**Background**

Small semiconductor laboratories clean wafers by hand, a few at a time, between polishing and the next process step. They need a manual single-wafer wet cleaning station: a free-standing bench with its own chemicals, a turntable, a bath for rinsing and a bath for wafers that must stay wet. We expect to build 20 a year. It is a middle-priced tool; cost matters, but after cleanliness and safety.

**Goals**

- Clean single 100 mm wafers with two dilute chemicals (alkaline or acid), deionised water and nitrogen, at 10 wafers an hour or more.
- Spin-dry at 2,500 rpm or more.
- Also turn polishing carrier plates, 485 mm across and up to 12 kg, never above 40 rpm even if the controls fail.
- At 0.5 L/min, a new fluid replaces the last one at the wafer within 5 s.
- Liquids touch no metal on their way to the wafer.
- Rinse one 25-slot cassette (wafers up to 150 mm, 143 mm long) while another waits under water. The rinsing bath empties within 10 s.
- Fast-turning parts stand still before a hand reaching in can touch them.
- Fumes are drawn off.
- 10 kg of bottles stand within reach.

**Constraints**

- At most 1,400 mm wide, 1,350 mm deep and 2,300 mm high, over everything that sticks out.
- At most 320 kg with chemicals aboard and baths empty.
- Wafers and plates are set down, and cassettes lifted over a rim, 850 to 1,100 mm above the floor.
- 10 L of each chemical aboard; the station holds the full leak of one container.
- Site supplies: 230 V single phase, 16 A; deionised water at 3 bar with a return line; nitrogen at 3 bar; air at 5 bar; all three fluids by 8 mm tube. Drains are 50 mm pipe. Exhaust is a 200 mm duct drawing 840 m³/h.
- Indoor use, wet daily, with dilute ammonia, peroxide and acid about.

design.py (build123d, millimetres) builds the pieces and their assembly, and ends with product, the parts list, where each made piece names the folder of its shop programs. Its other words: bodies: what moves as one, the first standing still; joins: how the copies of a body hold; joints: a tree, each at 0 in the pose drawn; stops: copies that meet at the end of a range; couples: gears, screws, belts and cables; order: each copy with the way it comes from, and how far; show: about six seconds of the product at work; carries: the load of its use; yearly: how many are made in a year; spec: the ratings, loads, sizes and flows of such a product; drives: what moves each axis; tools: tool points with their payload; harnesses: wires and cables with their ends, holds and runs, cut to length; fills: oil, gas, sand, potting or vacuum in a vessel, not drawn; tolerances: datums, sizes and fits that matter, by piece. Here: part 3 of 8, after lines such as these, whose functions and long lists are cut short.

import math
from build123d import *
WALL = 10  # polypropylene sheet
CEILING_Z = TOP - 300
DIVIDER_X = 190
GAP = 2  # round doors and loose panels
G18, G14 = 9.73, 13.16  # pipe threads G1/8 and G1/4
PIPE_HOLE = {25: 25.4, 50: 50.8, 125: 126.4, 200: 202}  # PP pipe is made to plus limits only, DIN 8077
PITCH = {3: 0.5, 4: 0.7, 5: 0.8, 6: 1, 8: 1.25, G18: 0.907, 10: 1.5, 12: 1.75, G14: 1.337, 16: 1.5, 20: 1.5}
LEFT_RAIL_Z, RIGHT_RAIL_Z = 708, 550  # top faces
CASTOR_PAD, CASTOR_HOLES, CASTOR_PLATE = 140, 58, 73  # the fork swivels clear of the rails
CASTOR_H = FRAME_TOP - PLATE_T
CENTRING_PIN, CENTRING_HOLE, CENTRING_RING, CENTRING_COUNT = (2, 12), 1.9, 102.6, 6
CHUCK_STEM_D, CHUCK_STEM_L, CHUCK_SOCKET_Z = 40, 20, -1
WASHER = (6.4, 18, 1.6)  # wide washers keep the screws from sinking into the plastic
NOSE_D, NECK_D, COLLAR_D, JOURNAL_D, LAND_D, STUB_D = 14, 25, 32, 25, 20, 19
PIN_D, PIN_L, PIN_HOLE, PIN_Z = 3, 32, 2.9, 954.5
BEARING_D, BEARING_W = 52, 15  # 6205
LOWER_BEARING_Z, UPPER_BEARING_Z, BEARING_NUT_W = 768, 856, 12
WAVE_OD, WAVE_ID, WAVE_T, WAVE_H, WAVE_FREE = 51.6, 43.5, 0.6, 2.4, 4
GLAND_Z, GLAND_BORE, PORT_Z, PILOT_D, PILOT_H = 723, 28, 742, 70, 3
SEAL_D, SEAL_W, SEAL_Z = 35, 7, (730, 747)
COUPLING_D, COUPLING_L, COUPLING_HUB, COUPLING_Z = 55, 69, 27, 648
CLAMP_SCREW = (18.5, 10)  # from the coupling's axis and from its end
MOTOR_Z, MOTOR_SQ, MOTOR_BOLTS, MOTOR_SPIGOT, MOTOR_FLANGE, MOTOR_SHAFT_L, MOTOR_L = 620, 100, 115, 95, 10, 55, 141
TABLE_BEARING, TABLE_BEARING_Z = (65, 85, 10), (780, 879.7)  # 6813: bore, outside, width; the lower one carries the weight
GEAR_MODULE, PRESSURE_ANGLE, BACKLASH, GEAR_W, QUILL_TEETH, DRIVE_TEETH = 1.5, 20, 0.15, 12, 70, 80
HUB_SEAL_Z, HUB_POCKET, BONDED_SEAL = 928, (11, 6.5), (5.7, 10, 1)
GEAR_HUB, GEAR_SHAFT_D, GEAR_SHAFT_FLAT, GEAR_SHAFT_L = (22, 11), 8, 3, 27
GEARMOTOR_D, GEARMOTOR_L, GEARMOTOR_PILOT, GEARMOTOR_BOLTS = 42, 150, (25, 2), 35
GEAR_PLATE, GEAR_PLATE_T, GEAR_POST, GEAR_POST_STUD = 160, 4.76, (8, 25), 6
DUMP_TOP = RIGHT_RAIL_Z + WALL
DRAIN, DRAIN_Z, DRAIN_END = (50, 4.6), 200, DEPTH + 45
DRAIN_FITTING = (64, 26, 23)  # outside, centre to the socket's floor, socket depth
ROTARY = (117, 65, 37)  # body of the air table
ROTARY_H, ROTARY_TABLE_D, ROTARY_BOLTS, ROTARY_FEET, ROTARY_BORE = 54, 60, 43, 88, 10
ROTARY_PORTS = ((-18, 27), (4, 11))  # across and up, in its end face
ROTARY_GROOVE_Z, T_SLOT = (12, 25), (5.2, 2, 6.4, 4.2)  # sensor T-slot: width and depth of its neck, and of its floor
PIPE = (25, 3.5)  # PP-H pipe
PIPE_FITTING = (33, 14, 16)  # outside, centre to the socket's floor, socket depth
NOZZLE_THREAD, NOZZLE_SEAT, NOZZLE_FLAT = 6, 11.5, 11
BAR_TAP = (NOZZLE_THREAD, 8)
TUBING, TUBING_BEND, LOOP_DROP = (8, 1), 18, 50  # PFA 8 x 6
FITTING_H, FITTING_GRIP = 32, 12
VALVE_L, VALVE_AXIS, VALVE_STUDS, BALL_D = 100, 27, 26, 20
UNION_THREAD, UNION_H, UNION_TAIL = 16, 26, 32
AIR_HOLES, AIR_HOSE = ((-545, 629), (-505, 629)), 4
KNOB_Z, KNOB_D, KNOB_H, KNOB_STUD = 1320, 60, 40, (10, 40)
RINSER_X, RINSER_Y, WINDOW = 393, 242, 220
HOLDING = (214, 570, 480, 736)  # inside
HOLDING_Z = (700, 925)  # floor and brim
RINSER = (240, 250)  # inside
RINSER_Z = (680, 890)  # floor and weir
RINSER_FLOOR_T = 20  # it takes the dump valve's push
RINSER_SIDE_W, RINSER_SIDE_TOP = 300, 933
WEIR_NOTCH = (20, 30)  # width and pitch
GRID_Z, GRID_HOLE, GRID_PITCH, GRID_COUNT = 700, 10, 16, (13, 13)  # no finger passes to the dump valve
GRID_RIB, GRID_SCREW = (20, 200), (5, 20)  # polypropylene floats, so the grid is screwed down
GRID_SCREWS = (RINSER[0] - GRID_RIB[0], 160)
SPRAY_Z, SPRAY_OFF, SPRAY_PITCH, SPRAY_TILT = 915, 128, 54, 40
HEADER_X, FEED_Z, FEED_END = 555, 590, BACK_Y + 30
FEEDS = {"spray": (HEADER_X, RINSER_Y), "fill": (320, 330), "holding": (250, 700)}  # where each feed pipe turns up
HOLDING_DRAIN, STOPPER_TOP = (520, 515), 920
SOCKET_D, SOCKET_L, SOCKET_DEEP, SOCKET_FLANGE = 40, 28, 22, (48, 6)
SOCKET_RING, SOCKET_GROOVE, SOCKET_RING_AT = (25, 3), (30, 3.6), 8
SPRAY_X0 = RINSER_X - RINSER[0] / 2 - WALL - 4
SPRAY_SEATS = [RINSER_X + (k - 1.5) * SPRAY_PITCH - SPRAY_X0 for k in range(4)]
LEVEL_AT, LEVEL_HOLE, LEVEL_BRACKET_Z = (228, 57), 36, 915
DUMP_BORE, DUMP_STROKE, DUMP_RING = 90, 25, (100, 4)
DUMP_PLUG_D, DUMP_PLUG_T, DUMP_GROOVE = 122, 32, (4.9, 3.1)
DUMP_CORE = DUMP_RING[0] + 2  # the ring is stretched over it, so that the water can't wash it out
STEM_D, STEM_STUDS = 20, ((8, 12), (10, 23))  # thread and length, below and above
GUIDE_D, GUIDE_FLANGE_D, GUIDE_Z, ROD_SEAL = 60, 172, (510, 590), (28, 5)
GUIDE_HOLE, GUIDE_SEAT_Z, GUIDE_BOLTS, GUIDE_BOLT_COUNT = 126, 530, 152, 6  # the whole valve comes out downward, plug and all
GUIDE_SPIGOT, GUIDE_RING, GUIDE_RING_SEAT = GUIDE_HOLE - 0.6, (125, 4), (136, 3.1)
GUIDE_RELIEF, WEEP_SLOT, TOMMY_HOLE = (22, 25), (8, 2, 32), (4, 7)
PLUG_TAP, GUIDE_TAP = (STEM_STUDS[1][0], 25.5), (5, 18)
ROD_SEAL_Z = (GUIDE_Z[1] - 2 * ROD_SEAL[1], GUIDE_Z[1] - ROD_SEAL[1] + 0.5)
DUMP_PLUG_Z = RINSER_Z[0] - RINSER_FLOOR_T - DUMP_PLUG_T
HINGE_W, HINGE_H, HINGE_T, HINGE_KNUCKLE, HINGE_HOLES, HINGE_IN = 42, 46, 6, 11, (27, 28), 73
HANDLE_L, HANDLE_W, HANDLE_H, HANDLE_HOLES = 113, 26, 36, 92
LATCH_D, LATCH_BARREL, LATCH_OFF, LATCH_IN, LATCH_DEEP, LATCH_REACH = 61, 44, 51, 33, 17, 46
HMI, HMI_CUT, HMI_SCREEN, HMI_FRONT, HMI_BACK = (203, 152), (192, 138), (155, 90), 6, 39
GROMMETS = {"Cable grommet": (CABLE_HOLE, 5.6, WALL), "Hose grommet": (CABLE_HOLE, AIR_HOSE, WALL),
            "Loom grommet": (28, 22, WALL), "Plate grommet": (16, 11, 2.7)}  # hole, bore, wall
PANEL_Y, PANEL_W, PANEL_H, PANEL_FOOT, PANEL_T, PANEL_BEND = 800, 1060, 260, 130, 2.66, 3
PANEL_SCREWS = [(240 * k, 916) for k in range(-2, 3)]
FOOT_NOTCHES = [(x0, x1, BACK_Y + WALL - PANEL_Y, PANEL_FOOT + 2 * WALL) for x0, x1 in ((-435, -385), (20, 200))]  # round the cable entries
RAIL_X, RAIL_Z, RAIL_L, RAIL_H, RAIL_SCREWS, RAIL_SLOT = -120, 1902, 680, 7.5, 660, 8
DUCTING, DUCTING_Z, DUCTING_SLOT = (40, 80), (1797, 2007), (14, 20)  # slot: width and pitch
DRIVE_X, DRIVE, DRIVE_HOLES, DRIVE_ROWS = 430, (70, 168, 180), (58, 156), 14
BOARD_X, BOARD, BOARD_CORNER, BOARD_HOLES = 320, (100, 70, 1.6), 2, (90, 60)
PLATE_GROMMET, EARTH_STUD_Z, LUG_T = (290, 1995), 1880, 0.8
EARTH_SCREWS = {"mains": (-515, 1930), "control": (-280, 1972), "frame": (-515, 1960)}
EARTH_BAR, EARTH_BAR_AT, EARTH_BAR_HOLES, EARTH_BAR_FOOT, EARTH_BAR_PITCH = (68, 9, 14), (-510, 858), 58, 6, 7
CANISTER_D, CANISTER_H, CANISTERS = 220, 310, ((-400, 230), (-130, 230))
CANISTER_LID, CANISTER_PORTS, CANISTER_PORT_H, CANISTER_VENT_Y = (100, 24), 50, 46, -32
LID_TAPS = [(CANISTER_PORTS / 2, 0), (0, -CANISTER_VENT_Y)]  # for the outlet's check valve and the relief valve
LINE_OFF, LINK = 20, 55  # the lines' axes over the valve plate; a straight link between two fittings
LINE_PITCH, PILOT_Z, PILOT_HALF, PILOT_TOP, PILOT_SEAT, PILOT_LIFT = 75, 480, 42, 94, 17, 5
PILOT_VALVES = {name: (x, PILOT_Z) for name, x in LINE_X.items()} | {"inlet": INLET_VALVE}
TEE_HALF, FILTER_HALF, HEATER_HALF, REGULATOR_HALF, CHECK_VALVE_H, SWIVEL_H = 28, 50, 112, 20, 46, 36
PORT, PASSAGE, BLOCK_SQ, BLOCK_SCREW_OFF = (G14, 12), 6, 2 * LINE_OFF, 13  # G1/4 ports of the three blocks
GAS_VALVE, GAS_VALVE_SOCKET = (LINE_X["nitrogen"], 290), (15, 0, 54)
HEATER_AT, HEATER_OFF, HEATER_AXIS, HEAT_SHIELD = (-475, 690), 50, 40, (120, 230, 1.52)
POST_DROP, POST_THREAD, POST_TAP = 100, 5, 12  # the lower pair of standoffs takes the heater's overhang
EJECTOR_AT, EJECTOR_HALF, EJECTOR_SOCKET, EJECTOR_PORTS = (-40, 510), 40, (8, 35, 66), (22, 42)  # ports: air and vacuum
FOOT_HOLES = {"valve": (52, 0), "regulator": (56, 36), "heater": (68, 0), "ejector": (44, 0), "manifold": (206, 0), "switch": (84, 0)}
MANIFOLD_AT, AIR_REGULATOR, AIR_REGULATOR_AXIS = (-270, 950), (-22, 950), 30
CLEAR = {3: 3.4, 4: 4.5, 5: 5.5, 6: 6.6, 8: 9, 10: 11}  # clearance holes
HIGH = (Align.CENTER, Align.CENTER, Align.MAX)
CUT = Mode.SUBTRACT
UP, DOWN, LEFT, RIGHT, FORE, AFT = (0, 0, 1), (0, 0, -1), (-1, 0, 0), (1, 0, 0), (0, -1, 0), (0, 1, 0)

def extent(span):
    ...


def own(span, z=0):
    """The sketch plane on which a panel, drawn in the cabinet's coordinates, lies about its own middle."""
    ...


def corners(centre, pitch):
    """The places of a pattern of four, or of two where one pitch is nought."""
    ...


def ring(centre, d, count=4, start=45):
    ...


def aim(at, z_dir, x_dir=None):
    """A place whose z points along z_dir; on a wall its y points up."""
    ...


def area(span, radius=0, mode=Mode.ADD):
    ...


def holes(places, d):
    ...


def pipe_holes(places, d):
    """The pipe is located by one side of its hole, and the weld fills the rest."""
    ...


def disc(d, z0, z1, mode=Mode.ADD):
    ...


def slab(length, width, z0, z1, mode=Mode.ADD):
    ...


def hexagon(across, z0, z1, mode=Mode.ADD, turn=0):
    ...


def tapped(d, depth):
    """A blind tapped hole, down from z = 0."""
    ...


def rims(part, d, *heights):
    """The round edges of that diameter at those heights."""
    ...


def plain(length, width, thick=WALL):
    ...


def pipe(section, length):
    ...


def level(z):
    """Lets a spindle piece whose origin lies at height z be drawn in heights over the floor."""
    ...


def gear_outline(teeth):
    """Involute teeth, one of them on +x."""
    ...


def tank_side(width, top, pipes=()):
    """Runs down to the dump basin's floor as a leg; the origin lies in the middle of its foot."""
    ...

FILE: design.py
def weir(width, height):
    """A tank wall whose scalloped brim spreads the overflow."""
    with BuildPart() as wall:
        with BuildSketch():
            Rectangle(width, height)
            with Locations((0, height / 2)), GridLocations(WEIR_NOTCH[1], 1, int(width // WEIR_NOTCH[1]) - 1, 1):
                Circle(WEIR_NOTCH[0] / 2, mode=CUT)
        extrude(amount=WALL)
    return wall.part


def make_rinser_side():
    return tank_side(RINSER_SIDE_W, RINSER_SIDE_TOP, (-SPRAY_OFF, SPRAY_OFF))


def make_rinser_weir():
    return weir(RINSER[0], RINSER_Z[1] - RINSER_Z[0] + RINSER_FLOOR_T)


def make_rinser_floor():  # its underside is the dump valve's seat
    with BuildPart() as floor:
        with BuildSketch():
            Rectangle(*RINSER)
            holes([(0, 0)], DUMP_BORE)
            pipe_holes([(FEEDS["fill"][0] - RINSER_X, FEEDS["fill"][1] - RINSER_Y)], PIPE[0])
        extrude(amount=RINSER_FLOOR_T)
    return floor.part


def make_grid_rib():
    with BuildPart() as rib:
        with BuildSketch():
            Rectangle(*GRID_RIB)
            holes(corners((0, 0), (0, GRID_SCREWS[1])), GRID_SCREW[0])
        extrude(amount=GRID_Z - RINSER_Z[0])
    return rib.part


def make_cassette_grid():
    with BuildPart() as grid:
        with BuildSketch():
            RectangleRounded(RINSER[0] - 2 * GAP, RINSER[1] - 2 * GAP, WALL)
            holes(corners((0, 0), GRID_SCREWS), CLEAR[GRID_SCREW[0]])
            with GridLocations(GRID_PITCH, GRID_PITCH, *GRID_COUNT):
                Circle(GRID_HOLE / 2, mode=CUT)
        extrude(amount=WALL)
    return grid.part


def make_holding_tank_side():
    return tank_side(extent(HOLDING)[1] + 2 * WALL, HOLDING_Z[1])


def make_holding_tank_weir():
    return weir(extent(HOLDING)[0], HOLDING_Z[1] - HOLDING_Z[0] - WALL)


def make_holding_tank_back():
    return plain(extent(HOLDING)[0], HOLDING_Z[1] - HOLDING_Z[0] + WALL)


def make_holding_tank_floor():
    with BuildPart() as floor:
        with BuildSketch(own(HOLDING)):
            area(HOLDING)
            pipe_holes([FEEDS["holding"]], PIPE[0])
            holes([HOLDING_DRAIN], SOCKET_D + 0.2)
        extrude(amount=WALL)
    return floor.part


def make_drain_socket():  # its mouth lies flush with the holding tank's floor
    with BuildPart() as socket:
        disc(SOCKET_D, -SOCKET_L, 0)
        disc(SOCKET_FLANGE[0], -WALL - SOCKET_FLANGE[1], -WALL)
        Hole(PIPE[0] / 2 - PIPE[1])
        disc(PIPE_HOLE[PIPE[0]], -SOCKET_DEEP, 0, CUT)
        chamfer(rims(socket, PIPE_HOLE[PIPE[0]], 0), 1.5)
        disc(SOCKET_GROOVE[0], -SOCKET_RING_AT - SOCKET_GROOVE[1] / 2, -SOCKET_RING_AT + SOCKET_GROOVE[1] / 2, CUT)
    return socket.part


def make_stopper_pipe():  # pulled out by hand, it empties the holding tank
    with BuildPart() as stopper:
        add(pipe(PIPE, STOPPER_TOP - HOLDING_Z[0] + SOCKET_DEEP))
        chamfer(rims(stopper, PIPE[0], 0), 1.5)
    return stopper.part


def make_rinse_spray_pipe():
    """Pipe along z with spot-faced, tapped seats for nozzles toward +x."""
    with BuildPart() as spray:
        add(pipe(PIPE, HEADER_X - PIPE_FITTING[1] - SPRAY_X0))
        with Locations(*[aim((0, 0, z), RIGHT) for z in SPRAY_SEATS]):
            disc(NOZZLE_THREAD, 0, PIPE[0], CUT)
            disc(NOZZLE_FLAT, NOZZLE_SEAT, PIPE[0], CUT)
    return spray.part


def make_header_pipe():
    return pipe(PIPE, SPRAY_OFF - 2 * PIPE_FITTING[1])


def make_riser_pipe():
    return pipe(PIPE, SPRAY_Z - FEED_Z - 2 * PIPE_FITTING[1])


def tank_feed(name):
    return pipe(PIPE, FEED_END - FEEDS[name][1] - PIPE_FITTING[1])


def make_feed_pipe():
    return tank_feed("spray")


def make_fill_pipe():
    return tank_feed("fill")


def make_holding_pipe():
    return tank_feed("holding")


def make_fill_riser():
    return pipe(PIPE, RINSER_Z[0] - FEED_Z - PIPE_FITTING[1])


def make_holding_riser():
    return pipe(PIPE, HOLDING_Z[0] - FEED_Z - PIPE_FITTING[1])


def make_level_bracket():
    with BuildPart() as bracket:
        with BuildSketch():
            Rectangle(2 * (LEVEL_AT[0] - DIVIDER_X - WALL), 40)
            holes([(0, 0)], 20)
        extrude(amount=WALL)
    return bracket.part


def make_dump_plug():
    wide, deep = DUMP_GROOVE
    with BuildPart() as plug:
        disc(DUMP_PLUG_D, 0, DUMP_PLUG_T)
        chamfer(rims(plug, DUMP_PLUG_D, 0), 10)
        disc(DUMP_CORE + 2 * wide, DUMP_PLUG_T - deep, DUMP_PLUG_T, CUT)
        disc(DUMP_CORE, DUMP_PLUG_T - deep, DUMP_PLUG_T)
        with Locations(aim((0, 0, 0), DOWN)):
            tapped(*PLUG_TAP)
    return plug.part


def thread_relief(d):
    """Diameter and width of the groove in which a stud's thread ends."""
    return round(d - 1.4 * PITCH[d], 1), 2 * PITCH[d]


def make_dump_stem():
    length = DUMP_PLUG_Z - STEM_Z
    (low_d, low_l), (high_d, high_l) = STEM_STUDS
    with BuildPart() as stem:
        disc(STEM_D, 0, length)
        for (d, stud), end in zip(STEM_STUDS, (aim((0, 0, 0), DOWN), Pos(0, 0, length))):
            neck, wide = thread_relief(d)
            with Locations(end):
                disc(neck, 0, wide)
                disc(d, wide, stud)
        chamfer(rims(stem, STEM_D, 0, length) + rims(stem, low_d, -low_l) + rims(stem, high_d, length + high_l), 1)
        with Locations(aim((0, 0, length - TOMMY_HOLE[1]), RIGHT)):  # for the pin by which it is tightened
            Cylinder(TOMMY_HOLE[0] / 2, STEM_D, mode=CUT)
    return stem.part


def make_guide_ring():  # welded under the dump basin, it takes the guide's screws and its O-ring
    with BuildPart() as collar:
        with BuildSketch():
            Circle(GUIDE_FLANGE_D / 2)
            holes([(0, 0)], GUIDE_HOLE)
            holes(ring((0, 0), GUIDE_BOLTS, GUIDE_BOLT_COUNT, 0), 6)
        extrude(amount=RIGHT_RAIL_Z - GUIDE_SEAT_Z)
        disc(GUIDE_RING_SEAT[0], 0, GUIDE_RING_SEAT[1], CUT)
    return collar.part


def make_stem_guide():
    bottom, top = GUIDE_Z
    wide, deep, reach = WEEP_SLOT
    with BuildPart() as guide:
        with level(bottom):
            disc(GUIDE_FLANGE_D, bottom, GUIDE_SEAT_Z)
            disc(GUIDE_SPIGOT, bottom, DUMP_TOP)
            disc(GUIDE_D, bottom, top)
            disc(STEM_D + 0.2, bottom, top, CUT)
            disc(ROD_SEAL[0], *ROD_SEAL_Z, CUT)
        disc(GUIDE_RELIEF[0], 0, GUIDE_RELIEF[1], CUT)
        chamfer(rims(guide, GUIDE_D, top - bottom), 8)
        chamfer(rims(guide, GUIDE_SPIGOT, DUMP_TOP - bottom), 1.5)
        with PolarLocations(GUIDE_BOLTS / 2, GUIDE_BOLT_COUNT):
            Hole(CLEAR[6] / 2)
        with Locations(aim((0, 0, 0), DOWN)), GridLocations(CYLINDER_HOLES, CYLINDER_HOLES, 2, 2):
            tapped(*GUIDE_TAP)
        with BuildSketch():  # a worn seal drips out here, past the cylinder
            with Locations((reach / 2, 0)):
                SlotCenterToCenter(reach, wide)
        extrude(amount=deep, mode=CUT)
    return guide.part


# ---- Electrics

PANEL_BASE = CEILING_Z + WALL
RAIL_TAPS = [(RAIL_X + k * RAIL_SCREWS / 2, z) for z in (RAIL_Z, *DUCTING_Z) for k in (-1, 0, 1)]
DRIVE_TAPS, BOARD_POSTS = corners((DRIVE_X, RAIL_Z), DRIVE_HOLES), corners((BOARD_X, RAIL_Z), BOARD_HOLES)
EARTH_BAR_SCREWS = corners(EARTH_BAR_AT, (0, EARTH_BAR_HOLES))
PANEL_TAPS = {4: RAIL_TAPS + DRIVE_TAPS + list(EARTH_SCREWS.values()), 3: BOARD_POSTS}


def make_mounting_plate():
    """A bent angle: its face lies on y = 0 and its foot on z = 0."""
    t = PANEL_T
    with BuildPart() as plate:
        with BuildSketch(Plane.YZ) as section:
            Polygon((-t, 0), (PANEL_FOOT, 0), (PANEL_FOOT, t), (0, t), (0, PANEL_H), (-t, PANEL_H), align=None)
            fillet(section.vertices().sort_by_distance((0, t, 0))[0], PANEL_BEND)
            fillet(section.vertices().sort_by_distance((-t, 0, 0))[0], PANEL_BEND + t)
        extrude(amount=PANEL_W / 2, both=True)
        for d, places in (*PANEL_TAPS.items(), (GROMMETS["Plate grommet"][0], [PLATE_GROMMET])):
            with Locations(*[aim((x, 0, z - PANEL_BASE), FORE) for x, z in places]):
                disc(d, 0, t, CUT)
        for d, places in ((CLEAR[6], PANEL_SCREWS), (4, EARTH_BAR_SCREWS)):
            with Locations(*[(x, y - PANEL_Y) for x, y in places]):
                disc(d, 0, t, CUT)
        with BuildSketch():
            for notch in FOOT_NOTCHES:
                area(notch, WALL)
        extrude(amount=t, mode=CUT)
    return plate.part


def make_leak_detector_board():
    with BuildPart() as board:
        with BuildSketch():
            RectangleRounded(*BOARD[:2], BOARD_CORNER)
            holes(corners((0, 0), BOARD_HOLES), 3.2)
        extrude(amount=BOARD[2])
    return board.part


# ---- Standard parts

CAP_HEADS = {4: 7, 5: 8.5, 6: 10, 8: 13}
PAN_HEADS = {3: (5.6, 2.4), 4: (8, 3.1), 4.8: (9.1, 4), 5: (9.5, 3.7)}


def make_cap_screw(d, length):
    with BuildPart() as screw:
        disc(d, -length, 0)
        disc(CAP_HEADS[d], 0, d)
        hexagon(0.8 * d, 0.45 * d, d, CUT)
    return screw.part


def make_pan_screw(d, length):
    head, high = PAN_HEADS[d]
    with BuildPart() as screw:
        disc(d, -length, 0)
        disc(head, 0, high)
        fillet(rims(screw, head, high), 0.55 * high)
    return screw.part


def make_countersunk_screw(d, length):
    with BuildPart() as screw:
        disc(d, -length, 0)
        Cone(d / 2, 1.12 * d, 0.62 * d, align=HIGH)
        hexagon(0.62 * d, -0.44 * d, 0, CUT)
    return screw.part


def make_set_screw(d, length):
    with BuildPart() as screw:
        disc(d, -length, 0)
        hexagon(d / 2, -0.6 * d, 0, CUT)
    return screw.part


SCREWS = {
    "Frame screw": ("TAPPING", 4.8, 19), "Hinge screw": ("ISO10642", 4, 16), "Bar set screw": ("ISO4026", 5, 12),
    "Castor screw": ("ISO4762", 6, 12), "Mount screw": ("ISO4762", 8, 16), "Housing screw": ("ISO4762", 6, 55), "Motor screw": ("ISO4762", 8, 25),
    "Lantern screw": ("ISO4762", 8, 20), "Cap screw": ("ISO4762", 4, 12), "Table screw": ("ISO4762", 6, 20), "Fork screw": ("ISO4762", 6, 20),
    "Air table screw": ("ISO4762", 6, 40), "Cylinder screw": ("ISO4762", 5, 90), "Coupling screw": ("ISO4762", 6, 20), "Block screw": ("ISO4762", 5, 50), "Mixer screw": ("ISO4762", 5, 55),
    "Hub screw": ("ISO4762", 5, 20), "Gear post screw": ("ISO4762", 5, 20), "Gear set screw": ("ISO4026", 4, 8), "Gearmotor screw": ("ISO7045", 4, 10),
    "Gear guard screw": ("ISO7045", 4, 30), "Guide screw": ("ISO4762", 6, 40), "Earth bar screw": ("ISO7045", 4, 8), "Door switch screw": ("ISO7045", 4, 12),
    "Cover screw": ("ISO7045", 5, 16), "Grille screw": ("ISO7045", 5, 20), "Handle screw": ("ISO7045", 5, 20), "Head screw": ("ISO7045", 5, 12), "Heater screw": ("ISO7045", POST_THREAD, 12),
    "Latch screw": ("ISO7045", 4, 10), "Plate screw": ("ISO7045", 4, 8), "Valve screw": ("ISO7045", 4, 12), "Unit screw": ("ISO7045", 4, 12),
    "Curtain cover screw": ("ISO7045", 4, 12), "Pad screw": ("ISO7045", 4, 20), "Curtain screw": ("ISO7045", 4, 30), "Board screw": ("ISO7045", 3, 6),
}
LOCKED = ("Mount screw", "Housing screw", "Motor screw", "Lantern screw", "Cap screw", "Table screw", "Fork screw", "Castor screw",
          "Hub screw", "Gear post screw", "Gear set screw", "Gearmotor screw", "Gear guard screw")  # they turn or shake


def make_screw(name):
    standard, d, length = SCREWS[name]
    return {"ISO4762": make_cap_screw, "ISO10642": make_countersunk_screw, "ISO4026": make_set_screw}.get(standard, make_pan_screw)(d, length)


def make_o_ring(bore, cord):
    with BuildPart() as seal:
        Torus((bore + cord) / 2, cord / 2)
    return seal.part


def make_wide_washer():  # ISO 7093
    return pipe((WASHER[1], (WASHER[1] - WASHER[0]) / 2), WASHER[2])


def make_heater_standoff():
    with BuildPart() as post:
        hexagon(8, 0, HEATER_OFF)
        disc(POST_THREAD, -WALL, 0)
        disc(POST_THREAD, HEATER_OFF - POST_TAP, HEATER_OFF, CUT)
    return post.part


def make_drive_pin():
    with BuildPart() as pin:
        disc(PIN_D, 0, PIN_L)
    return pin.part


def make_pin_plug():  # welded in, it keeps the drive pin in and its hole airtight
    with BuildPart() as plug:
        disc(PIN_HOLE, 0, (CHUCK_STEM_D - PIN_L) / 2)
    return plug.part


def make_centring_pin():
    with BuildPart() as pin:
        disc(CENTRING_PIN[0], 0, CENTRING_PIN[1])
        chamfer(rims(pin, *CENTRING_PIN), 0.7)  # leads the wafer in
    return pin.part


def make_bonded_seal():
    return pipe((BONDED_SEAL[1], (BONDED_SEAL[1] - BONDED_SEAL[0]) / 2), BONDED_SEAL[2])


def make_gear_post():
    with BuildPart() as post:
        hexagon(GEAR_POST[0], 0, GEAR_POST[1])
        disc(POST_THREAD, -GEAR_POST_STUD, 0)
        disc(POST_THREAD, GEAR_POST[1] - POST_TAP, GEAR_POST[1], CUT)
    return post.part


def bearing_ring(bore, outside, width, inner):
    shoulder, race = (round(bore + share * (outside - bore), 1) for share in (0.32, 0.25))
    with BuildPart() as half:
        if inner:
            disc(shoulder, 0, width)
            disc(shoulder, 0.4 * width - 0.05, 0.6 * width + 0.05, CUT)
            disc(race, 0, width)
            Hole(bore / 2)
        else:
            disc(outside, 0, width)
            disc(shoulder + 0.6, 0, 0.4 * width, CUT)
            disc(shoulder + 0.6, 0.6 * width, width, CUT)
            Hole(race / 2 + 0.05)
    return half.part


def make_table_bearing_inner_ring():
    return bearing_ring(*TABLE_BEARING, True)


def make_table_bearing_outer_ring():
    return bearing_ring(*TABLE_BEARING, False)


def make_bearing_inner_ring():
    return bearing_ring(JOURNAL_D, BEARING_D, BEARING_W, True)


def make_bearing_outer_ring():
    return bearing_ring(JOURNAL_D, BEARING_D, BEARING_W, False)


def lock_nut(d, outside, face, width):
    with BuildPart() as nut:
        disc(outside, 0, width)
        chamfer(rims(nut, outside, 0), (outside - face) / 2)
        Hole(d / 2)
        with PolarLocations(outside / 2, 3, 60):
            slab(4, 5, 0, width, CUT)
    return nut.part


def make_bearing_nut():
    return lock_nut(JOURNAL_D, 38, 33, BEARING_NUT_W)


def make_wave_washer():
    wave = (WAVE_H - WAVE_T) / 2
    turns = [math.radians(10 * k) for k in range(36)]
    edges = [Edge.make_spline([(d / 2 * math.cos(a), d / 2 * math.sin(a), wave + wave * math.cos(3 * a)) for a in turns], periodic=True) for d in (WAVE_ID, WAVE_OD)]
    with BuildPart() as washer:
        extrude(Face.make_surface_from_curves(*edges), amount=WAVE_T, dir=UP)
    return washer.part


def lip_seal(d, outside, width):
    """Its back lies on z = 0 and its lip opens to +z."""
    shape = [(0.22, 0), (1, 0), (1, 1), (0.74, 1), (0.72, 0.28), (0.38, 0.28), (0.3, 0.95), (0.2, 0.95), (0, 0.78), (0, 0.66), (0.2, 0.28)]
    with BuildPart() as seal:
        with BuildSketch(Plane.XZ):
            Polygon(*[(d / 2 + a * (outside - d) / 2, b * width) for a, b in shape], align=None)
        revolve(axis=Axis.Z)
    return seal.part


def make_vacuum_seal():
    return lip_seal(LAND_D, SEAL_D, SEAL_W)


def make_hub_seal():
    return lip_seal(NECK_D, SEAL_D, SEAL_W)


def make_stem_seal():
    return lip_seal(STEM_D - 1.2, *ROD_SEAL)


def panel_nut(d, across, thick):
    with BuildPart() as nut:
        hexagon(across, -thick, 0)
        Hole(d / 2)
    return nut.part


# ---- Bought drives, castors and mounts

CASTOR_WHEEL, CASTOR_AXLE = (50, 24), (-48, 0, -57)


def make_castor_body():
    with BuildPart() as body:
        with BuildSketch():
            RectangleRounded(CASTOR_PLATE, CASTOR_PLATE, 6)
            holes(corners((0, 0), (CASTOR_HOLES, CASTOR_HOLES)), CLEAR[6])
        extrude(amount=-4)
        disc(52, -14, -4)  # swivel race
        disc(64, -52, -14)
        with Locations((-30, 0)):
            slab(60, 38, -66, -20)
        with Locations(aim(CASTOR_AXLE, AFT)):
            Cylinder(CASTOR_WHEEL[0] / 2 + 2, CASTOR_WHEEL[1] + 1, mode=CUT)
            Cylinder(4, 42)
        disc(12, -66, -20, CUT)
    return body.part


def make_castor_wheel():
    with BuildPart() as wheel:
        with Locations(aim(CASTOR_AXLE, AFT)):
            Cylinder(CASTOR_WHEEL[0] / 2, CASTOR_WHEEL[1])
            Cylinder(4.05, CASTOR_WHEEL[1], mode=CUT)
    return wheel.part


def make_castor_foot():  # screwed down, so that the wheel hangs free
    with BuildPart() as foot:
        disc(44, -CASTOR_H, 14 - CASTOR_H)
        chamfer(rims(foot, 44, 14 - CASTOR_H), 5)
        disc(12, -CASTOR_H, -20)
    return foot.part


MOTOR_SOCKETS, MOTOR_SOCKET_H = (-77.5, -100.5), 15


def make_spin_motor_case():
    encoder, encoder_h = 90, 27
    with BuildPart() as case:
        slab(MOTOR_SQ, MOTOR_SQ, encoder_h - MOTOR_L, 0)
        chamfer(case.edges().filter_by(Axis.Z), 6)
        slab(encoder, encoder, -MOTOR_L, encoder_h - MOTOR_L)
        disc(MOTOR_SPIGOT, 0, PILOT_H)
        with PolarLocations(MOTOR_BOLTS / 2, 4, 45):
            disc(2 * CLEAR[8] + 4, -MOTOR_L, -MOTOR_FLANGE, CUT)
            disc(CLEAR[8], -MOTOR_FLANGE, 0, CUT)
        with Locations(*[(0, MOTOR_SQ / 2, z) for z in MOTOR_SOCKETS]):
            Box(30, 2 * MOTOR_SOCKET_H, 18)  # power and encoder sockets
        disc(STUB_D + 0.2, -112, PILOT_H, CUT)
    return case.part


def make_spin_motor_shaft():
    with BuildPart() as shaft:
        disc(STUB_D, -106, MOTOR_SHAFT_L)
        chamfer(rims(shaft, STUB_D, MOTOR_SHAFT_L), 0.8)
    return shaft.part


GEARMOTOR_LEAD = (0, GEARMOTOR_D / 2 + 4, 15 - GEARMOTOR_L)


def make_table_motor_case():
    with BuildPart() as case:
        disc(GEARMOTOR_D, -GEARMOTOR_L, 0)
        disc(GEARMOTOR_PILOT[0], 0, GEARMOTOR_PILOT[1])
        chamfer(rims(case, GEARMOTOR_D, -GEARMOTOR_L), 2)
        with Locations(aim(GEARMOTOR_LEAD, AFT)):
            disc(10, -6, 0)  # cable entry
        with PolarLocations(GEARMOTOR_BOLTS / 2, 4, 45):
            disc(4, -8, 0, CUT)
        disc(GEAR_SHAFT_D + 0.1, -20, GEARMOTOR_PILOT[1], CUT)
    return case.part


def make_table_motor_shaft():
    with BuildPart() as shaft:
        disc(GEAR_SHAFT_D, -19.9, GEAR_SHAFT_L)
        chamfer(rims(shaft, GEAR_SHAFT_D, GEAR_SHAFT_L), 0.5)
        with Locations((GEAR_SHAFT_FLAT + 1, 0)):
            slab(2, GEAR_SHAFT_D, GEAR_PLATE_T, GEAR_SHAFT_L, CUT)
    return shaft.part


def make_drive_gear():
    with BuildPart() as gear:
        extrude(gear_outline(DRIVE_TEETH), amount=GEAR_W)
        disc(GEAR_HUB[0], -GEAR_HUB[1], 0)
        Hole(GEAR_SHAFT_D / 2)
        with Locations(aim((0, 0, -GEAR_HUB[1] / 2), RIGHT)):
            disc(4, 0, GEAR_HUB[0] / 2, CUT)
    return gear.part


COUPLING_SEATS = [(7, CLAMP_SCREW[0], z) for z in (CLAMP_SCREW[1], COUPLING_L - CLAMP_SCREW[1])]


def make_coupling():
    wave = (COUPLING_L - 2 * COUPLING_HUB) / 4
    with BuildPart() as coupling:
        disc(COUPLING_D, 0, COUPLING_L)
        with BuildSketch(Plane.XZ):
            with Locations(*[(COUPLING_D / 2, COUPLING_HUB + k * wave) for k in range(5)]):
                Rectangle(20, 0.45 * wave)
        revolve(axis=Axis.Z, mode=CUT)
        Hole(STUB_D / 2)
        disc(33, COUPLING_HUB - 1, COUPLING_L - COUPLING_HUB + 1, CUT)
        with Locations((0, COUPLING_D / 4, 0), (0, COUPLING_D / 4, COUPLING_L - 19)):
            slab(1, COUPLING_D / 2, 0, 19, CUT)  # slits
        with Locations(*[aim(seat, RIGHT) for seat in COUPLING_SEATS]):  # for the clamp screws
            disc(10.5, 0, COUPLING_D, CUT)
            disc(CLEAR[6], -COUPLING_SEATS[0][0], 0, CUT)
            disc(6, -COUPLING_D, 0, CUT)
    return coupling.part


def make_air_table_body():
    length, width, height = ROTARY
    with BuildPart() as body:
        slab(length, width, 0, height)
        chamfer(body.edges().filter_by(Axis.X), 1.5)
        disc(ROTARY_TABLE_D + 1, height, height + 8)
        disc(30.2, 6, ROTARY_H, CUT)
        Hole(ROTARY_BORE / 2 + 2)
        with Locations(*corners((0, 0), (ROTARY_FEET, 0))):
            disc(CLEAR[6], 0, height, CUT)
            disc(11, height - 9, height, CUT)
        with Locations(*[aim((0, s * width / 2, z), (0, s, 0)) for s in (-1, 1) for z in ROTARY_GROOVE_Z]):
            slab(length - 18, T_SLOT[0], -T_SLOT[1], 0, CUT)  # grooves for the reed switches
            slab(length - 18, T_SLOT[2], -T_SLOT[3], -T_SLOT[1], CUT)
        with Locations(*[aim((-length / 2, y, z), LEFT) for y, z in ROTARY_PORTS]):
            disc(5, -6, 0, CUT)
        with Locations(*[aim((length / 2, y, height / 2), RIGHT) for y in (-16, 16)]):
            disc(15, 0, 5)
            disc(10, 0, 16)  # stop screws
    return body.part


def make_air_table_rotor():
    with BuildPart() as rotor:
        disc(ROTARY_TABLE_D, ROTARY[2] + 8.1, ROTARY_H)
        disc(30, 6.1, ROTARY_H)
        Hole(ROTARY_BORE / 2)
        with PolarLocations(ROTARY_BOLTS / 2, 4, 45):
            Hole(3)
    return rotor.part


THROTTLE_AXIS, THROTTLE_REACH = 9, 18


def make_throttle_elbow():
    with BuildPart() as elbow:
        hexagon(8, 0, 4)
        disc(5, -4, 0)
        disc(10, 4, 15)
        disc(6, 15, 24)  # needle's knob
        with Locations(aim((0, 0, THROTTLE_AXIS), RIGHT)):
            disc(9, 0, THROTTLE_REACH)
            disc(2.5, 0, THROTTLE_REACH, CUT)
        disc(2, -4, THROTTLE_AXIS, CUT)
    return elbow.part

# ---- Bought valves and fittings

VALVE_NECK = VALVE_AXIS + 24
VALVE_STOP_R = 9


def make_hand_valve_body():
    """A true-union ball valve along x, standing on z = 0."""
    with BuildPart() as body:
        slab(38, 30, 0, VALVE_AXIS)
        disc(28, VALVE_AXIS, VALVE_NECK)
        with Locations(*[aim((0, 0, VALVE_AXIS), way) for way in (LEFT, RIGHT)]):
            disc(36, 0, 22)
            disc(44, 22, 41)  # union nuts
            with PolarLocations(22, 8, 22.5):
                slab(4, 4, 23, 40)
            disc(25, 41, VALVE_L / 2)
            disc(G14, VALVE_L / 2 - 11, VALVE_L / 2, CUT)
        disc(8.1, VALVE_AXIS, VALVE_NECK, CUT)
        disc(BALL_D + 0.1, VALVE_AXIS - 8.05, VALVE_AXIS + 8.05, CUT)
        with Locations(aim((0, 0, VALVE_AXIS), RIGHT)):
            Cylinder(4, VALVE_L, mode=CUT)
        with BuildSketch(Plane.XY.offset(VALVE_NECK)):  # quarter-turn stop
            SlotArc(quarter(VALVE_STOP_R), 3)
        extrude(amount=-3, mode=CUT)
        with Locations(*corners((0, 0), (VALVE_STUDS, 0))):
            disc(4, 0, 8, CUT)
    return body.part


def quarter(radius):
    return Edge.make_circle(radius, start_angle=0, end_angle=90)


def make_hand_valve_handle():
    with BuildPart() as handle:
        with BuildSketch(Plane.XY.offset(VALVE_NECK + 4)) as grip:
            with BuildLine():
                ThreePointArc((-48, 9), (0, 17), (48, 9))
                Line((48, 9), (48, -9))
                ThreePointArc((48, -9), (0, -17), (-48, -9))
                Line((-48, -9), (-48, 9))
            make_face()
            fillet(grip.vertices(), 8)
        extrude(amount=17)
        fillet(handle.edges().group_by(Axis.Z)[-1], 5)
        disc(28, VALVE_NECK + 0.1, VALVE_NECK + 4)
        disc(8, VALVE_AXIS, VALVE_NECK + 4)
        with Locations((VALVE_STOP_R, 0)):
            disc(2.9, VALVE_NECK - 2.5, VALVE_NECK + 4)
        disc(BALL_D, VALVE_AXIS - 8, VALVE_AXIS + 8)  # the ball
        with Locations(aim((0, 0, VALVE_AXIS), RIGHT)):
            Cylinder(4, BALL_D + 2, mode=CUT)
    return handle.part


def compression_end(height):
    """Hexagon, neck and nut for a tube, rising from z = 0."""
    hexagon(19, 0, 6)
    disc(14, 6, height)
    disc(18, height - 15, height - 2)
    disc(TUBING[0], height - FITTING_GRIP, height, CUT)


def make_tube_fitting():
    with BuildPart() as fitting:
        compression_end(FITTING_H)
        disc(G14, -10, 0)
        Hole(TUBING[0] / 2 - TUBING[1])
    return fitting.part


def make_bulkhead_union():
    with BuildPart() as union:
        compression_end(UNION_H)
        disc(UNION_THREAD, -WALL - 4, 0)
        disc(14, -UNION_TAIL, 0)
        disc(TUBING[0], -UNION_TAIL, FITTING_GRIP - UNION_TAIL, CUT)
        Hole(TUBING[0] / 2 - TUBING[1])
    return union.part


def make_flow_restrictor():  # its orifice passes 0.5 litres a minute at 3 bar
    with BuildPart() as restrictor:
        add(make_tube_fitting())
        disc(TUBING[0], 0, 2)
        Hole(0.4)
    return restrictor.part


def make_check_valve():
    with BuildPart() as valve:
        compression_end(CHECK_VALVE_H)
        disc(18, 6, 26)  # poppet and spring
        disc(G14, -10, 0)
        Hole(PASSAGE / 2)
    return valve.part


def make_vent_valve():
    with BuildPart() as valve:
        add(make_check_valve())
        with Locations(aim((0, 0, 16), FORE)):
            disc(10, 6, 16)
            disc(5, 8, 16, CUT)  # exhaust
    return valve.part


def make_gas_valve():
    with BuildPart() as valve:
        unit_foot(64, 36, FOOT_HOLES["valve"])
        slab(34, 34, 4, 36)
        slab(2 * GAS_VALVE_SOCKET[0], 24, 36, 70)  # coil
        tube_ends([aim((0, 0, LINE_OFF), way) for way in (FORE, AFT)], PILOT_HALF)
        with Locations(aim(GAS_VALVE_SOCKET, RIGHT)):
            disc(8, -7, 0, CUT)
        disc(4, 62, 70, CUT)  # exhaust
    return valve.part


def make_relief_valve():
    with BuildPart() as valve:
        hexagon(17, 0, 8)
        disc(15, 8, 36)
        disc(9, 36, 44)  # lifted by hand, it vents the line
        disc(G14, -10, 0)
        disc(PASSAGE, -10, 10, CUT)
        with Locations(aim((0, 0, 16), RIGHT)):
            Cylinder(2, 16, mode=CUT)
    return valve.part


def make_port_plug():
    with BuildPart() as plug:
        hexagon(19, 0, 6)
        disc(G14, -10, 0)
    return plug.part


def tube_ends(places, half):
    """Neck, nut and bore for a tube, out to half from each place."""
    with Locations(*places):
        disc(14, 0, half)
        disc(18, half - 14, half - 2)
    with Locations(*places):
        disc(TUBING[0], half - FITTING_GRIP, half, CUT)
        disc(PASSAGE, 0, half, CUT)


def make_tube_tee():
    with BuildPart() as tee:
        Box(16, 16, 16)
        tube_ends([aim((0, 0, 0), way) for way in (UP, DOWN, RIGHT)], TEE_HALF)
        Box(7, 7, 7, mode=CUT)
    return tee.part


SWIVEL_SPIGOT, SWIVEL_BODY_H = 12, 14


def make_swivel_body():
    with BuildPart() as body:
        hexagon(19, 0, SWIVEL_BODY_H)
        disc(G14, -10, 0)
        disc(SWIVEL_SPIGOT + 0.04, 2, SWIVEL_BODY_H, CUT)
        Hole(PASSAGE / 2)
    return body.part


def make_swivel_rotor():
    with BuildPart() as rotor:
        disc(SWIVEL_SPIGOT, 2.05, SWIVEL_H)
        hexagon(17, SWIVEL_BODY_H + 0.1, SWIVEL_BODY_H + 5)
        tube_ends([Pos(0, 0, SWIVEL_BODY_H + 1)], SWIVEL_H - SWIVEL_BODY_H - 1)
        Hole(PASSAGE / 2)
    return rotor.part


BARB_H = 10


def make_hose_barb():
    with BuildPart() as barb:
        hexagon(7, 0, 3)
        disc(3.4, 3, BARB_H)
        disc(5, -5, 0)
        Hole(1)
    return barb.part


def make_spray_nozzle():
    with BuildPart() as nozzle:
        hexagon(9, 0, 5)
        disc(8, 5, 11)
        fillet(rims(nozzle, 8, 11), 2.5)
        disc(NOZZLE_THREAD, -4, 0)
        disc(3.5, -4, 8, CUT)
        Hole(0.75)
        slab(8, 1, 9.5, 11, CUT)  # spreads the jet to a fan
    return nozzle.part


def make_seat_plug():
    with BuildPart() as plug:
        hexagon(9, 0, 6)
        disc(NOZZLE_THREAD, 1 - BAR_TAP[1], 0)
    return plug.part


def socket_fitting(section, fitting, ways):
    """A socket-fusion elbow or tee."""
    outside, floor, depth = fitting
    bore = section[0] - 2 * section[1]
    with BuildPart() as body:
        Sphere(outside / 2 + 0.5)
        with Locations(*[aim((0, 0, 0), way) for way in ways]):
            disc(outside, floor, floor + depth)
            disc(outside - 6, 0, floor)
        Sphere(bore / 2 + 0.5, mode=CUT)
        with Locations(*[aim((0, 0, 0), way) for way in ways]):
            disc(bore, 0, floor, CUT)
            disc(section[0], floor, floor + depth, CUT)
    return body.part


def make_drain_elbow():
    return socket_fitting(DRAIN, DRAIN_FITTING, (UP, RIGHT))


def make_pipe_elbow():
    return socket_fitting(PIPE, PIPE_FITTING, (UP, RIGHT))


def make_pipe_tee():
    return socket_fitting(PIPE, PIPE_FITTING, (DOWN, FORE, AFT))


def make_level_switch():
    with BuildPart() as switch:
        hexagon(24, 0, 8)
        disc(22, 8, 24)
        disc(20, -12, 0)
        disc(12, -300, 0)
        disc(17, -290, -260)  # float
    return switch.part


def unit_foot(length, width, pitch, screw=4):
    slab(length, width, 0, 4)
    with Locations(*corners((0, 0), pitch)):
        disc(CLEAR[screw], 0, 4, CUT)


def make_pilot_valve():  # it flows along +y, from under the seat
    with BuildPart() as valve:
        unit_foot(64, 36, FOOT_HOLES["valve"])
        slab(38, 38, 4, 38)
        disc(42, 38, 82)  # spring and piston
        fillet(rims(valve, 42, 82), 4)
        disc(9, 82, PILOT_TOP)
        disc(AIR_HOSE, 84, PILOT_TOP, CUT)
        with Locations(*[aim((0, 0, LINE_OFF), way) for way in (FORE, AFT)]):
            disc(20, 19, PILOT_HALF)
            disc(TUBING[0], PILOT_HALF - FITTING_GRIP, PILOT_HALF, CUT)
            disc(PASSAGE, 14, PILOT_HALF, CUT)
        with BuildSketch(Plane.YZ):
            area((-18, 3.5, 8, PILOT_SEAT - 2))  # inlet
            area((-18, -11, 8, LINE_OFF + 3.5))
            area((-8, 16, PILOT_SEAT, PILOT_SEAT + 4 + PILOT_LIFT))  # chamber
        extrude(amount=6, both=True, mode=CUT)
        disc(PASSAGE + 0.04, 10, 60, CUT)
    return valve.part


def make_pilot_valve_stem():
    with BuildPart() as stem:
        disc(10, PILOT_SEAT, PILOT_SEAT + 4)
        disc(PASSAGE, PILOT_SEAT, 54)
    return stem.part


def make_line_filter():
    with BuildPart() as capsule:
        unit_foot(64, 36, FOOT_HOLES["valve"])
        slab(16, 36, 4, 8)
        with Locations(aim((0, 0, LINE_OFF), AFT)):
            Cylinder(15, 64)
        tube_ends([aim((0, 0, LINE_OFF), way) for way in (FORE, AFT)], FILTER_HALF)
        with Locations(aim((0, 0, LINE_OFF), AFT)):
            Cylinder(12, 56, mode=CUT)  # room of the membrane
    return capsule.part


MANIFOLD_L, MANIFOLD_W, MANIFOLD_PITCH, MANIFOLD_PORTS = 190, 70, 18, (11, 23)
STATIONS = {name: (k - 4.5) * MANIFOLD_PITCH for k, name in enumerate(("swing", *sorted(PILOT_VALVES, key=PILOT_VALVES.get), "dump"))}
MANIFOLD_SOCKET = (50, -MANIFOLD_W / 2 - 4, 17)
MANIFOLD_SUPPLY = {"in": (MANIFOLD_L / 2, -20, 17), "out": (MANIFOLD_L / 2, 20, 17)}
MANIFOLD_VENTS = [aim((-x, y, z), LEFT) for x, y, z in MANIFOLD_SUPPLY.values()]


def make_solenoid_manifold():
    with BuildPart() as manifold:
        unit_foot(MANIFOLD_L + 30, MANIFOLD_W, FOOT_HOLES["manifold"])
        slab(MANIFOLD_L, MANIFOLD_W, 4, 30)
        for name, x in STATIONS.items():
            with Locations((x, 0)):
                slab(15, MANIFOLD_W - 4, 30, 62)
            with Locations(*[aim((x, MANIFOLD_W / 2, z), AFT) for z in MANIFOLD_PORTS[name in PILOT_VALVES:]]):
                disc(PUSH_IN_TUBE if name == "dump" else AIR_HOSE, -10, 0, CUT)
        for at, d in zip(MANIFOLD_SUPPLY.values(), (TUBING[0], PUSH_IN_TUBE)):
            with Locations(aim(at, RIGHT)):
                disc(d, -8, 0, CUT)
        with Locations(*MANIFOLD_VENTS):
            disc(G18, -7, 0, CUT)
        with Locations(aim(MANIFOLD_SOCKET, FORE)):
            slab(40, 13, -4, 0)
            slab(26, 9, -6, 0, CUT)  # D-sub 15 socket
    return manifold.part


def make_silencer():
    with BuildPart() as silencer:
        hexagon(13, 0, 4)
        disc(12, 4, 28)  # porous sleeve
        fillet(rims(silencer, 12, 28), 2)
        disc(G18, -6, 0)
        disc(PASSAGE, -6, 25, CUT)
    return silencer.part


def regulator(axis):
    """It flows along x, with the knob toward +y and the gauge in front."""
    unit_foot(70, 50, FOOT_HOLES["regulator"])
    slab(2 * REGULATOR_HALF, 32, 4, axis + 20)
    disc(40, axis + 20, axis + 42)
    with Locations(aim((0, 0, axis), AFT)):
        disc(29, 0, 68)


def regulator_ports(axis):
    with Locations(*[aim((0, 0, axis), way) for way in (LEFT, RIGHT)]):
        disc(G14, REGULATOR_HALF - 11, REGULATOR_HALF, CUT)
        disc(PASSAGE, 0, REGULATOR_HALF, CUT)


def make_filter_regulator():
    with BuildPart() as unit:
        regulator(AIR_REGULATOR_AXIS)
        with Locations(aim((0, 0, AIR_REGULATOR_AXIS), FORE)):
            disc(34, 0, 88)  # bowl
        regulator_ports(AIR_REGULATOR_AXIS)
    return unit.part


def make_nitrogen_regulator():
    with BuildPart() as unit:
        regulator(LINE_OFF)
        regulator_ports(LINE_OFF)
    return unit.part


def make_vacuum_ejector():
    with BuildPart() as ejector:
        unit_foot(56, 40, FOOT_HOLES["ejector"])
        slab(22, 2 * EJECTOR_HALF, 4, 56)
        with Locations((0, 20)):
            slab(30, 30, 56, 76)  # vacuum switch
        with Locations(aim(EJECTOR_SOCKET, AFT)):
            disc(8, -7, 0, CUT)
        with Locations(aim((0, 0, 68), AFT)):
            disc(34, -36, 0)  # water trap
        with Locations(*[aim((0, EJECTOR_HALF, z), AFT) for z in EJECTOR_PORTS]):
            disc(PUSH_IN_TUBE, -12, 0, CUT)
    return ejector.part


def make_nitrogen_heater():
    with BuildPart() as heater:
        unit_foot(84, 120, FOOT_HOLES["heater"], POST_THREAD)
        slab(24, 120, 4, 20)
        with Locations(aim((0, 0, HEATER_AXIS), AFT)):
            Cylinder(25, 180)
        slab(36, 50, 60, 90)  # terminal box
        tube_ends([aim((0, 0, HEATER_AXIS), way) for way in (FORE, AFT)], HEATER_HALF)
    return heater.part


SWITCH_SPIGOT, SWITCH_ENTRY = (0, 48, 15), (38, 0, 40)


def make_exhaust_switch():
    with BuildPart() as switch:
        unit_foot(FOOT_HOLES["switch"][0] + 14, 20, FOOT_HOLES["switch"])
        disc(72, 4, 26)
        disc(58, 26, 54)
        with Locations(aim(SWITCH_SPIGOT, AFT)):
            disc(AIR_HOSE, -14, 0)
            disc(2, -14, 0, CUT)
        with Locations(aim(SWITCH_ENTRY, RIGHT)):
            disc(12, -12, 0)  # cable entry
    return switch.part


def make_canister():
    lid, top = CANISTER_H + CANISTER_LID[1], CANISTER_H + CANISTER_PORT_H
    with BuildPart() as canister:
        disc(CANISTER_D, 0, CANISTER_H)
        fillet(rims(canister, CANISTER_D, 0, CANISTER_H), 12)
        disc(CANISTER_D - 12, 6, CANISTER_H - 6, CUT)
        disc(CANISTER_LID[0], CANISTER_H, lid)  # screw lid
        with Locations((-CANISTER_PORTS / 2, 0)):  # nitrogen in
            disc(18, CANISTER_H, top)
        with Locations((0, CANISTER_VENT_Y)):  # its button lets the pressure off before the lid is unscrewed
            hexagon(17, CANISTER_H, top - 8)
            disc(10, CANISTER_H, top)
            disc(PASSAGE, CANISTER_H - 6, top - 16, CUT)
        with Locations((CANISTER_PORTS / 2, 0)):
            disc(12, 12, CANISTER_H)  # dip tube
        with GridLocations(CANISTER_PORTS, 1, 2, 1):
            disc(TUBING[0], 12, top, CUT)
        with Locations(*LID_TAPS):
            disc(G14, lid - PORT[1], lid, CUT)
            disc(PASSAGE, CANISTER_H - 6, lid, CUT)
    return canister.part


def make_leak_probe():
    with BuildPart() as probe:
        disc(40, 0, 14)
        disc(12, 14, 24)
    return probe.part


# ---- Bought door furniture


def hinge_leaf(side, knuckles):
    """The pin runs along y; side is that of the leaf along x."""
    with BuildPart() as leaf:
        with BuildSketch() as outline:
            area((*sorted((side * 0.4, side * HINGE_W / 2)), -HINGE_H / 2, HINGE_H / 2))
            fillet(outline.vertices().group_by(Axis.X)[-(side > 0)], 4)
        extrude(amount=HINGE_T)
        with Locations(aim((0, 0, HINGE_T), AFT)):
            Cylinder(HINGE_KNUCKLE / 2, HINGE_H)
            for y0, y1 in knuckles:  # room for the other leaf's knuckles
                disc(HINGE_KNUCKLE + 0.4, y0, y1, CUT)
            Cylinder(2.5 + 0.05 * (side > 0), HINGE_H, mode=CUT if side > 0 else Mode.ADD)
        with Locations(*[(side * HINGE_HOLES[0] / 2, k * HINGE_HOLES[1] / 2, HINGE_T) for k in (-1, 1)]):
            CounterSinkHole(CLEAR[4] / 2, 4.48, counter_sink_angle=90)
    return leaf.part


def make_hinge_fixed_leaf():
    return hinge_leaf(-1, [(-11.1, 11.1)])


def make_hinge_door_leaf():
    return hinge_leaf(1, [(-HINGE_H, -11), (11, HINGE_H)])


def make_door_handle():
    half, foot, thick = HANDLE_L / 2, 21, 10
    with BuildPart() as handle:
        with BuildSketch(Plane.YZ) as bow:
            with BuildLine():
                Polyline((-half + 4, HANDLE_H - 9), (-half, 0), (foot - half, 0), (foot - half + 2, HANDLE_H - thick - 4))
                ThreePointArc((foot - half + 2, HANDLE_H - thick - 4), (0, HANDLE_H - thick), (half - foot - 2, HANDLE_H - thick - 4))
                Polyline((half - foot - 2, HANDLE_H - thick - 4), (half - foot, 0), (half, 0), (half - 4, HANDLE_H - 9))
                ThreePointArc((half - 4, HANDLE_H - 9), (0, HANDLE_H), (-half + 4, HANDLE_H - 9))
            make_face()
            fillet(bow.vertices().filter_by(lambda v: v.Y > 1), 9)
        extrude(amount=HANDLE_W / 2, both=True)
        fillet([e for f in handle.faces().filter_by(Axis.X) for e in f.edges() if e.center().Z > 0.1], 3)
        with Locations(*corners((0, 0), (0, HANDLE_HOLES))):
            disc(5, 0, 12, CUT)
    return handle.part


LATCH_WELL, LATCH_SPINDLE, LATCH_SQUARE, SQUARE_L, LATCH_STOP_R, TONGUE_T = (40, 11), 12, 8, 2.5, 14, 5


def make_latch_cup():
    with BuildPart() as cup:
        disc(LATCH_D, 0, 3)
        fillet(rims(cup, LATCH_D, 3), 2)
        disc(LATCH_BARREL, -LATCH_DEEP, 0)
        disc(LATCH_WELL[0], -LATCH_WELL[1], 3, CUT)
        Hole(LATCH_SPINDLE / 2 + 0.1)
        with BuildSketch(Plane.XY.offset(-LATCH_WELL[1])):  # quarter-turn stop
            SlotArc(quarter(LATCH_STOP_R), 4)
        extrude(amount=-3, mode=CUT)
    return cup.part


def make_latch_nut():
    return panel_nut(LATCH_BARREL, 50, 6)


def make_latch_rotor():
    floor, back = 0.1 - LATCH_WELL[1], -LATCH_DEEP - 0.1
    with BuildPart() as rotor:
        disc(LATCH_WELL[0] - 0.6, floor, floor + 2)
        slab(LATCH_WELL[0] - 4, 7, floor, 2)  # finger bar
        fillet(rotor.edges().group_by(Axis.Z)[-1], 2)
        disc(LATCH_SPINDLE, back, floor)
        slab(LATCH_SQUARE, LATCH_SQUARE, back - SQUARE_L, back)
        with Locations((LATCH_STOP_R, 0)):
            disc(3.9, floor - 2.6, floor)
        disc(4, back - TONGUE_T, floor + 1, CUT)
    return rotor.part


def make_latch_tongue():
    back = -LATCH_DEEP - 0.1
    with BuildPart() as tongue:
        with BuildSketch(Plane.XY.offset(back)):
            Circle(11)
            area((-8, 8, 0, LATCH_REACH))
        extrude(amount=-TONGUE_T)
        with Locations((0, LATCH_REACH - 5)):
            slab(16, 10, back, -WALL)  # bears behind the front panel
            slab(16, 22, back - TONGUE_T, back - TONGUE_T + 1, CUT)  # the tip is thinner
        chamfer(tongue.edges().filter_by(Axis.Y).group_by(Axis.Z)[-1], 3)
        slab(LATCH_SQUARE, LATCH_SQUARE, back - SQUARE_L, back, CUT)
        Hole(CLEAR[4] / 2)
    return tongue.part


def make_damper_knob():
    with BuildPart() as knob:
        with BuildSketch(Plane.XY.offset(KNOB_H / 2)) as star:
            Circle(KNOB_D / 2)
            with PolarLocations(KNOB_D * 0.58, 7, 90):
                Circle(KNOB_D * 0.15, mode=CUT)
            fillet(star.vertices(), KNOB_D * 0.06)
        extrude(amount=KNOB_H / 2)
        fillet(knob.edges().group_by(Axis.Z)[-1], 3)
        disc(24, 0, KNOB_H / 2)
        disc(KNOB_STUD[0], -KNOB_STUD[1], 0)
    return knob.part


# ---- Bought controls and electrics

HMI_RIM, HMI_SOCKET_PITCH, HMI_SOCKET_DEEP = 4, 32, 28


def make_touch_panel_housing():
    with BuildPart() as housing:
        with BuildSketch():
            RectangleRounded(*HMI, 5)
        extrude(amount=HMI_FRONT)
        with BuildSketch():
            RectangleRounded(HMI_CUT[0] - 1, HMI_CUT[1] - 1, 5)
        extrude(amount=-HMI_BACK)
        slab(HMI[0] - 2 * HMI_RIM, HMI[1] - 2 * HMI_RIM, HMI_FRONT - 2, HMI_FRONT, CUT)
        with Locations((0, -HMI_CUT[1] / 2, -HMI_SOCKET_DEEP)), GridLocations(HMI_SOCKET_PITCH, 1, 4, 1):
            Box(12, 26, 7, mode=CUT)  # sockets
        with GridLocations(HMI_CUT[0] - 1, 90, 2, 2):
            slab(8, 12, -28, -22, CUT)  # slots for the clamps
    return housing.part


def make_touch_panel_bezel():
    with BuildPart() as bezel:
        slab(HMI[0] - 2 * HMI_RIM, HMI[1] - 2 * HMI_RIM, HMI_FRONT - 2, HMI_FRONT)
        slab(*HMI_SCREEN, 0, HMI_FRONT, CUT)
        with Locations((0, -60)):
            Hole(3)  # status lamp
    return bezel.part


def make_touch_panel_screen():
    with BuildPart() as screen:
        slab(*HMI_SCREEN, HMI_FRONT - 2, HMI_FRONT - 0.8)
    return screen.part


def make_touch_panel_clip():
    with BuildPart() as clip:
        with Locations((5, 0)):
            slab(18, 12, -28, -22)
        with Locations((9, 0)):
            disc(4, -36, -WALL)
            disc(8, -WALL - 3, -WALL)
    return clip.part


BUTTON_TRAVEL, BUTTON_DEEP, BUTTON_TABS, MAIN_SWITCH_DEEP = 2.5, 30, 9.5, 56


def make_main_switch_body():
    with BuildPart() as body:
        with BuildSketch():
            RectangleRounded(48, 48, 4)
        extrude(amount=6)
        disc(22, -20, 0)
        barrel_key()
        disc(18.2, 1, 6, CUT)
        with BuildSketch(Plane.XY.offset(6)):
            SlotArc(quarter(LATCH_STOP_R), 4)
        extrude(amount=-3, mode=CUT)
    return body.part


def make_main_switch_contacts():  # clips onto the barrel
    with BuildPart() as contacts:
        slab(44, 44, -MAIN_SWITCH_DEEP, -14)
        chamfer(contacts.edges().filter_by(Axis.Z), 4)
        disc(22, -20, 0, CUT)
        with GridLocations(9, 1, 4, 1):
            slab(6, 6, -MAIN_SWITCH_DEEP, 8 - MAIN_SWITCH_DEEP, CUT)  # wire entries
    return contacts.part


def make_main_switch_knob():
    with BuildPart() as knob:
        disc(18, 1.1, 7)
        disc(36, 6.1, 11)
        slab(9, 36, 11, 26)
        with Locations((LATCH_STOP_R, 0)):
            disc(3.9, 3.5, 7)
    return knob.part
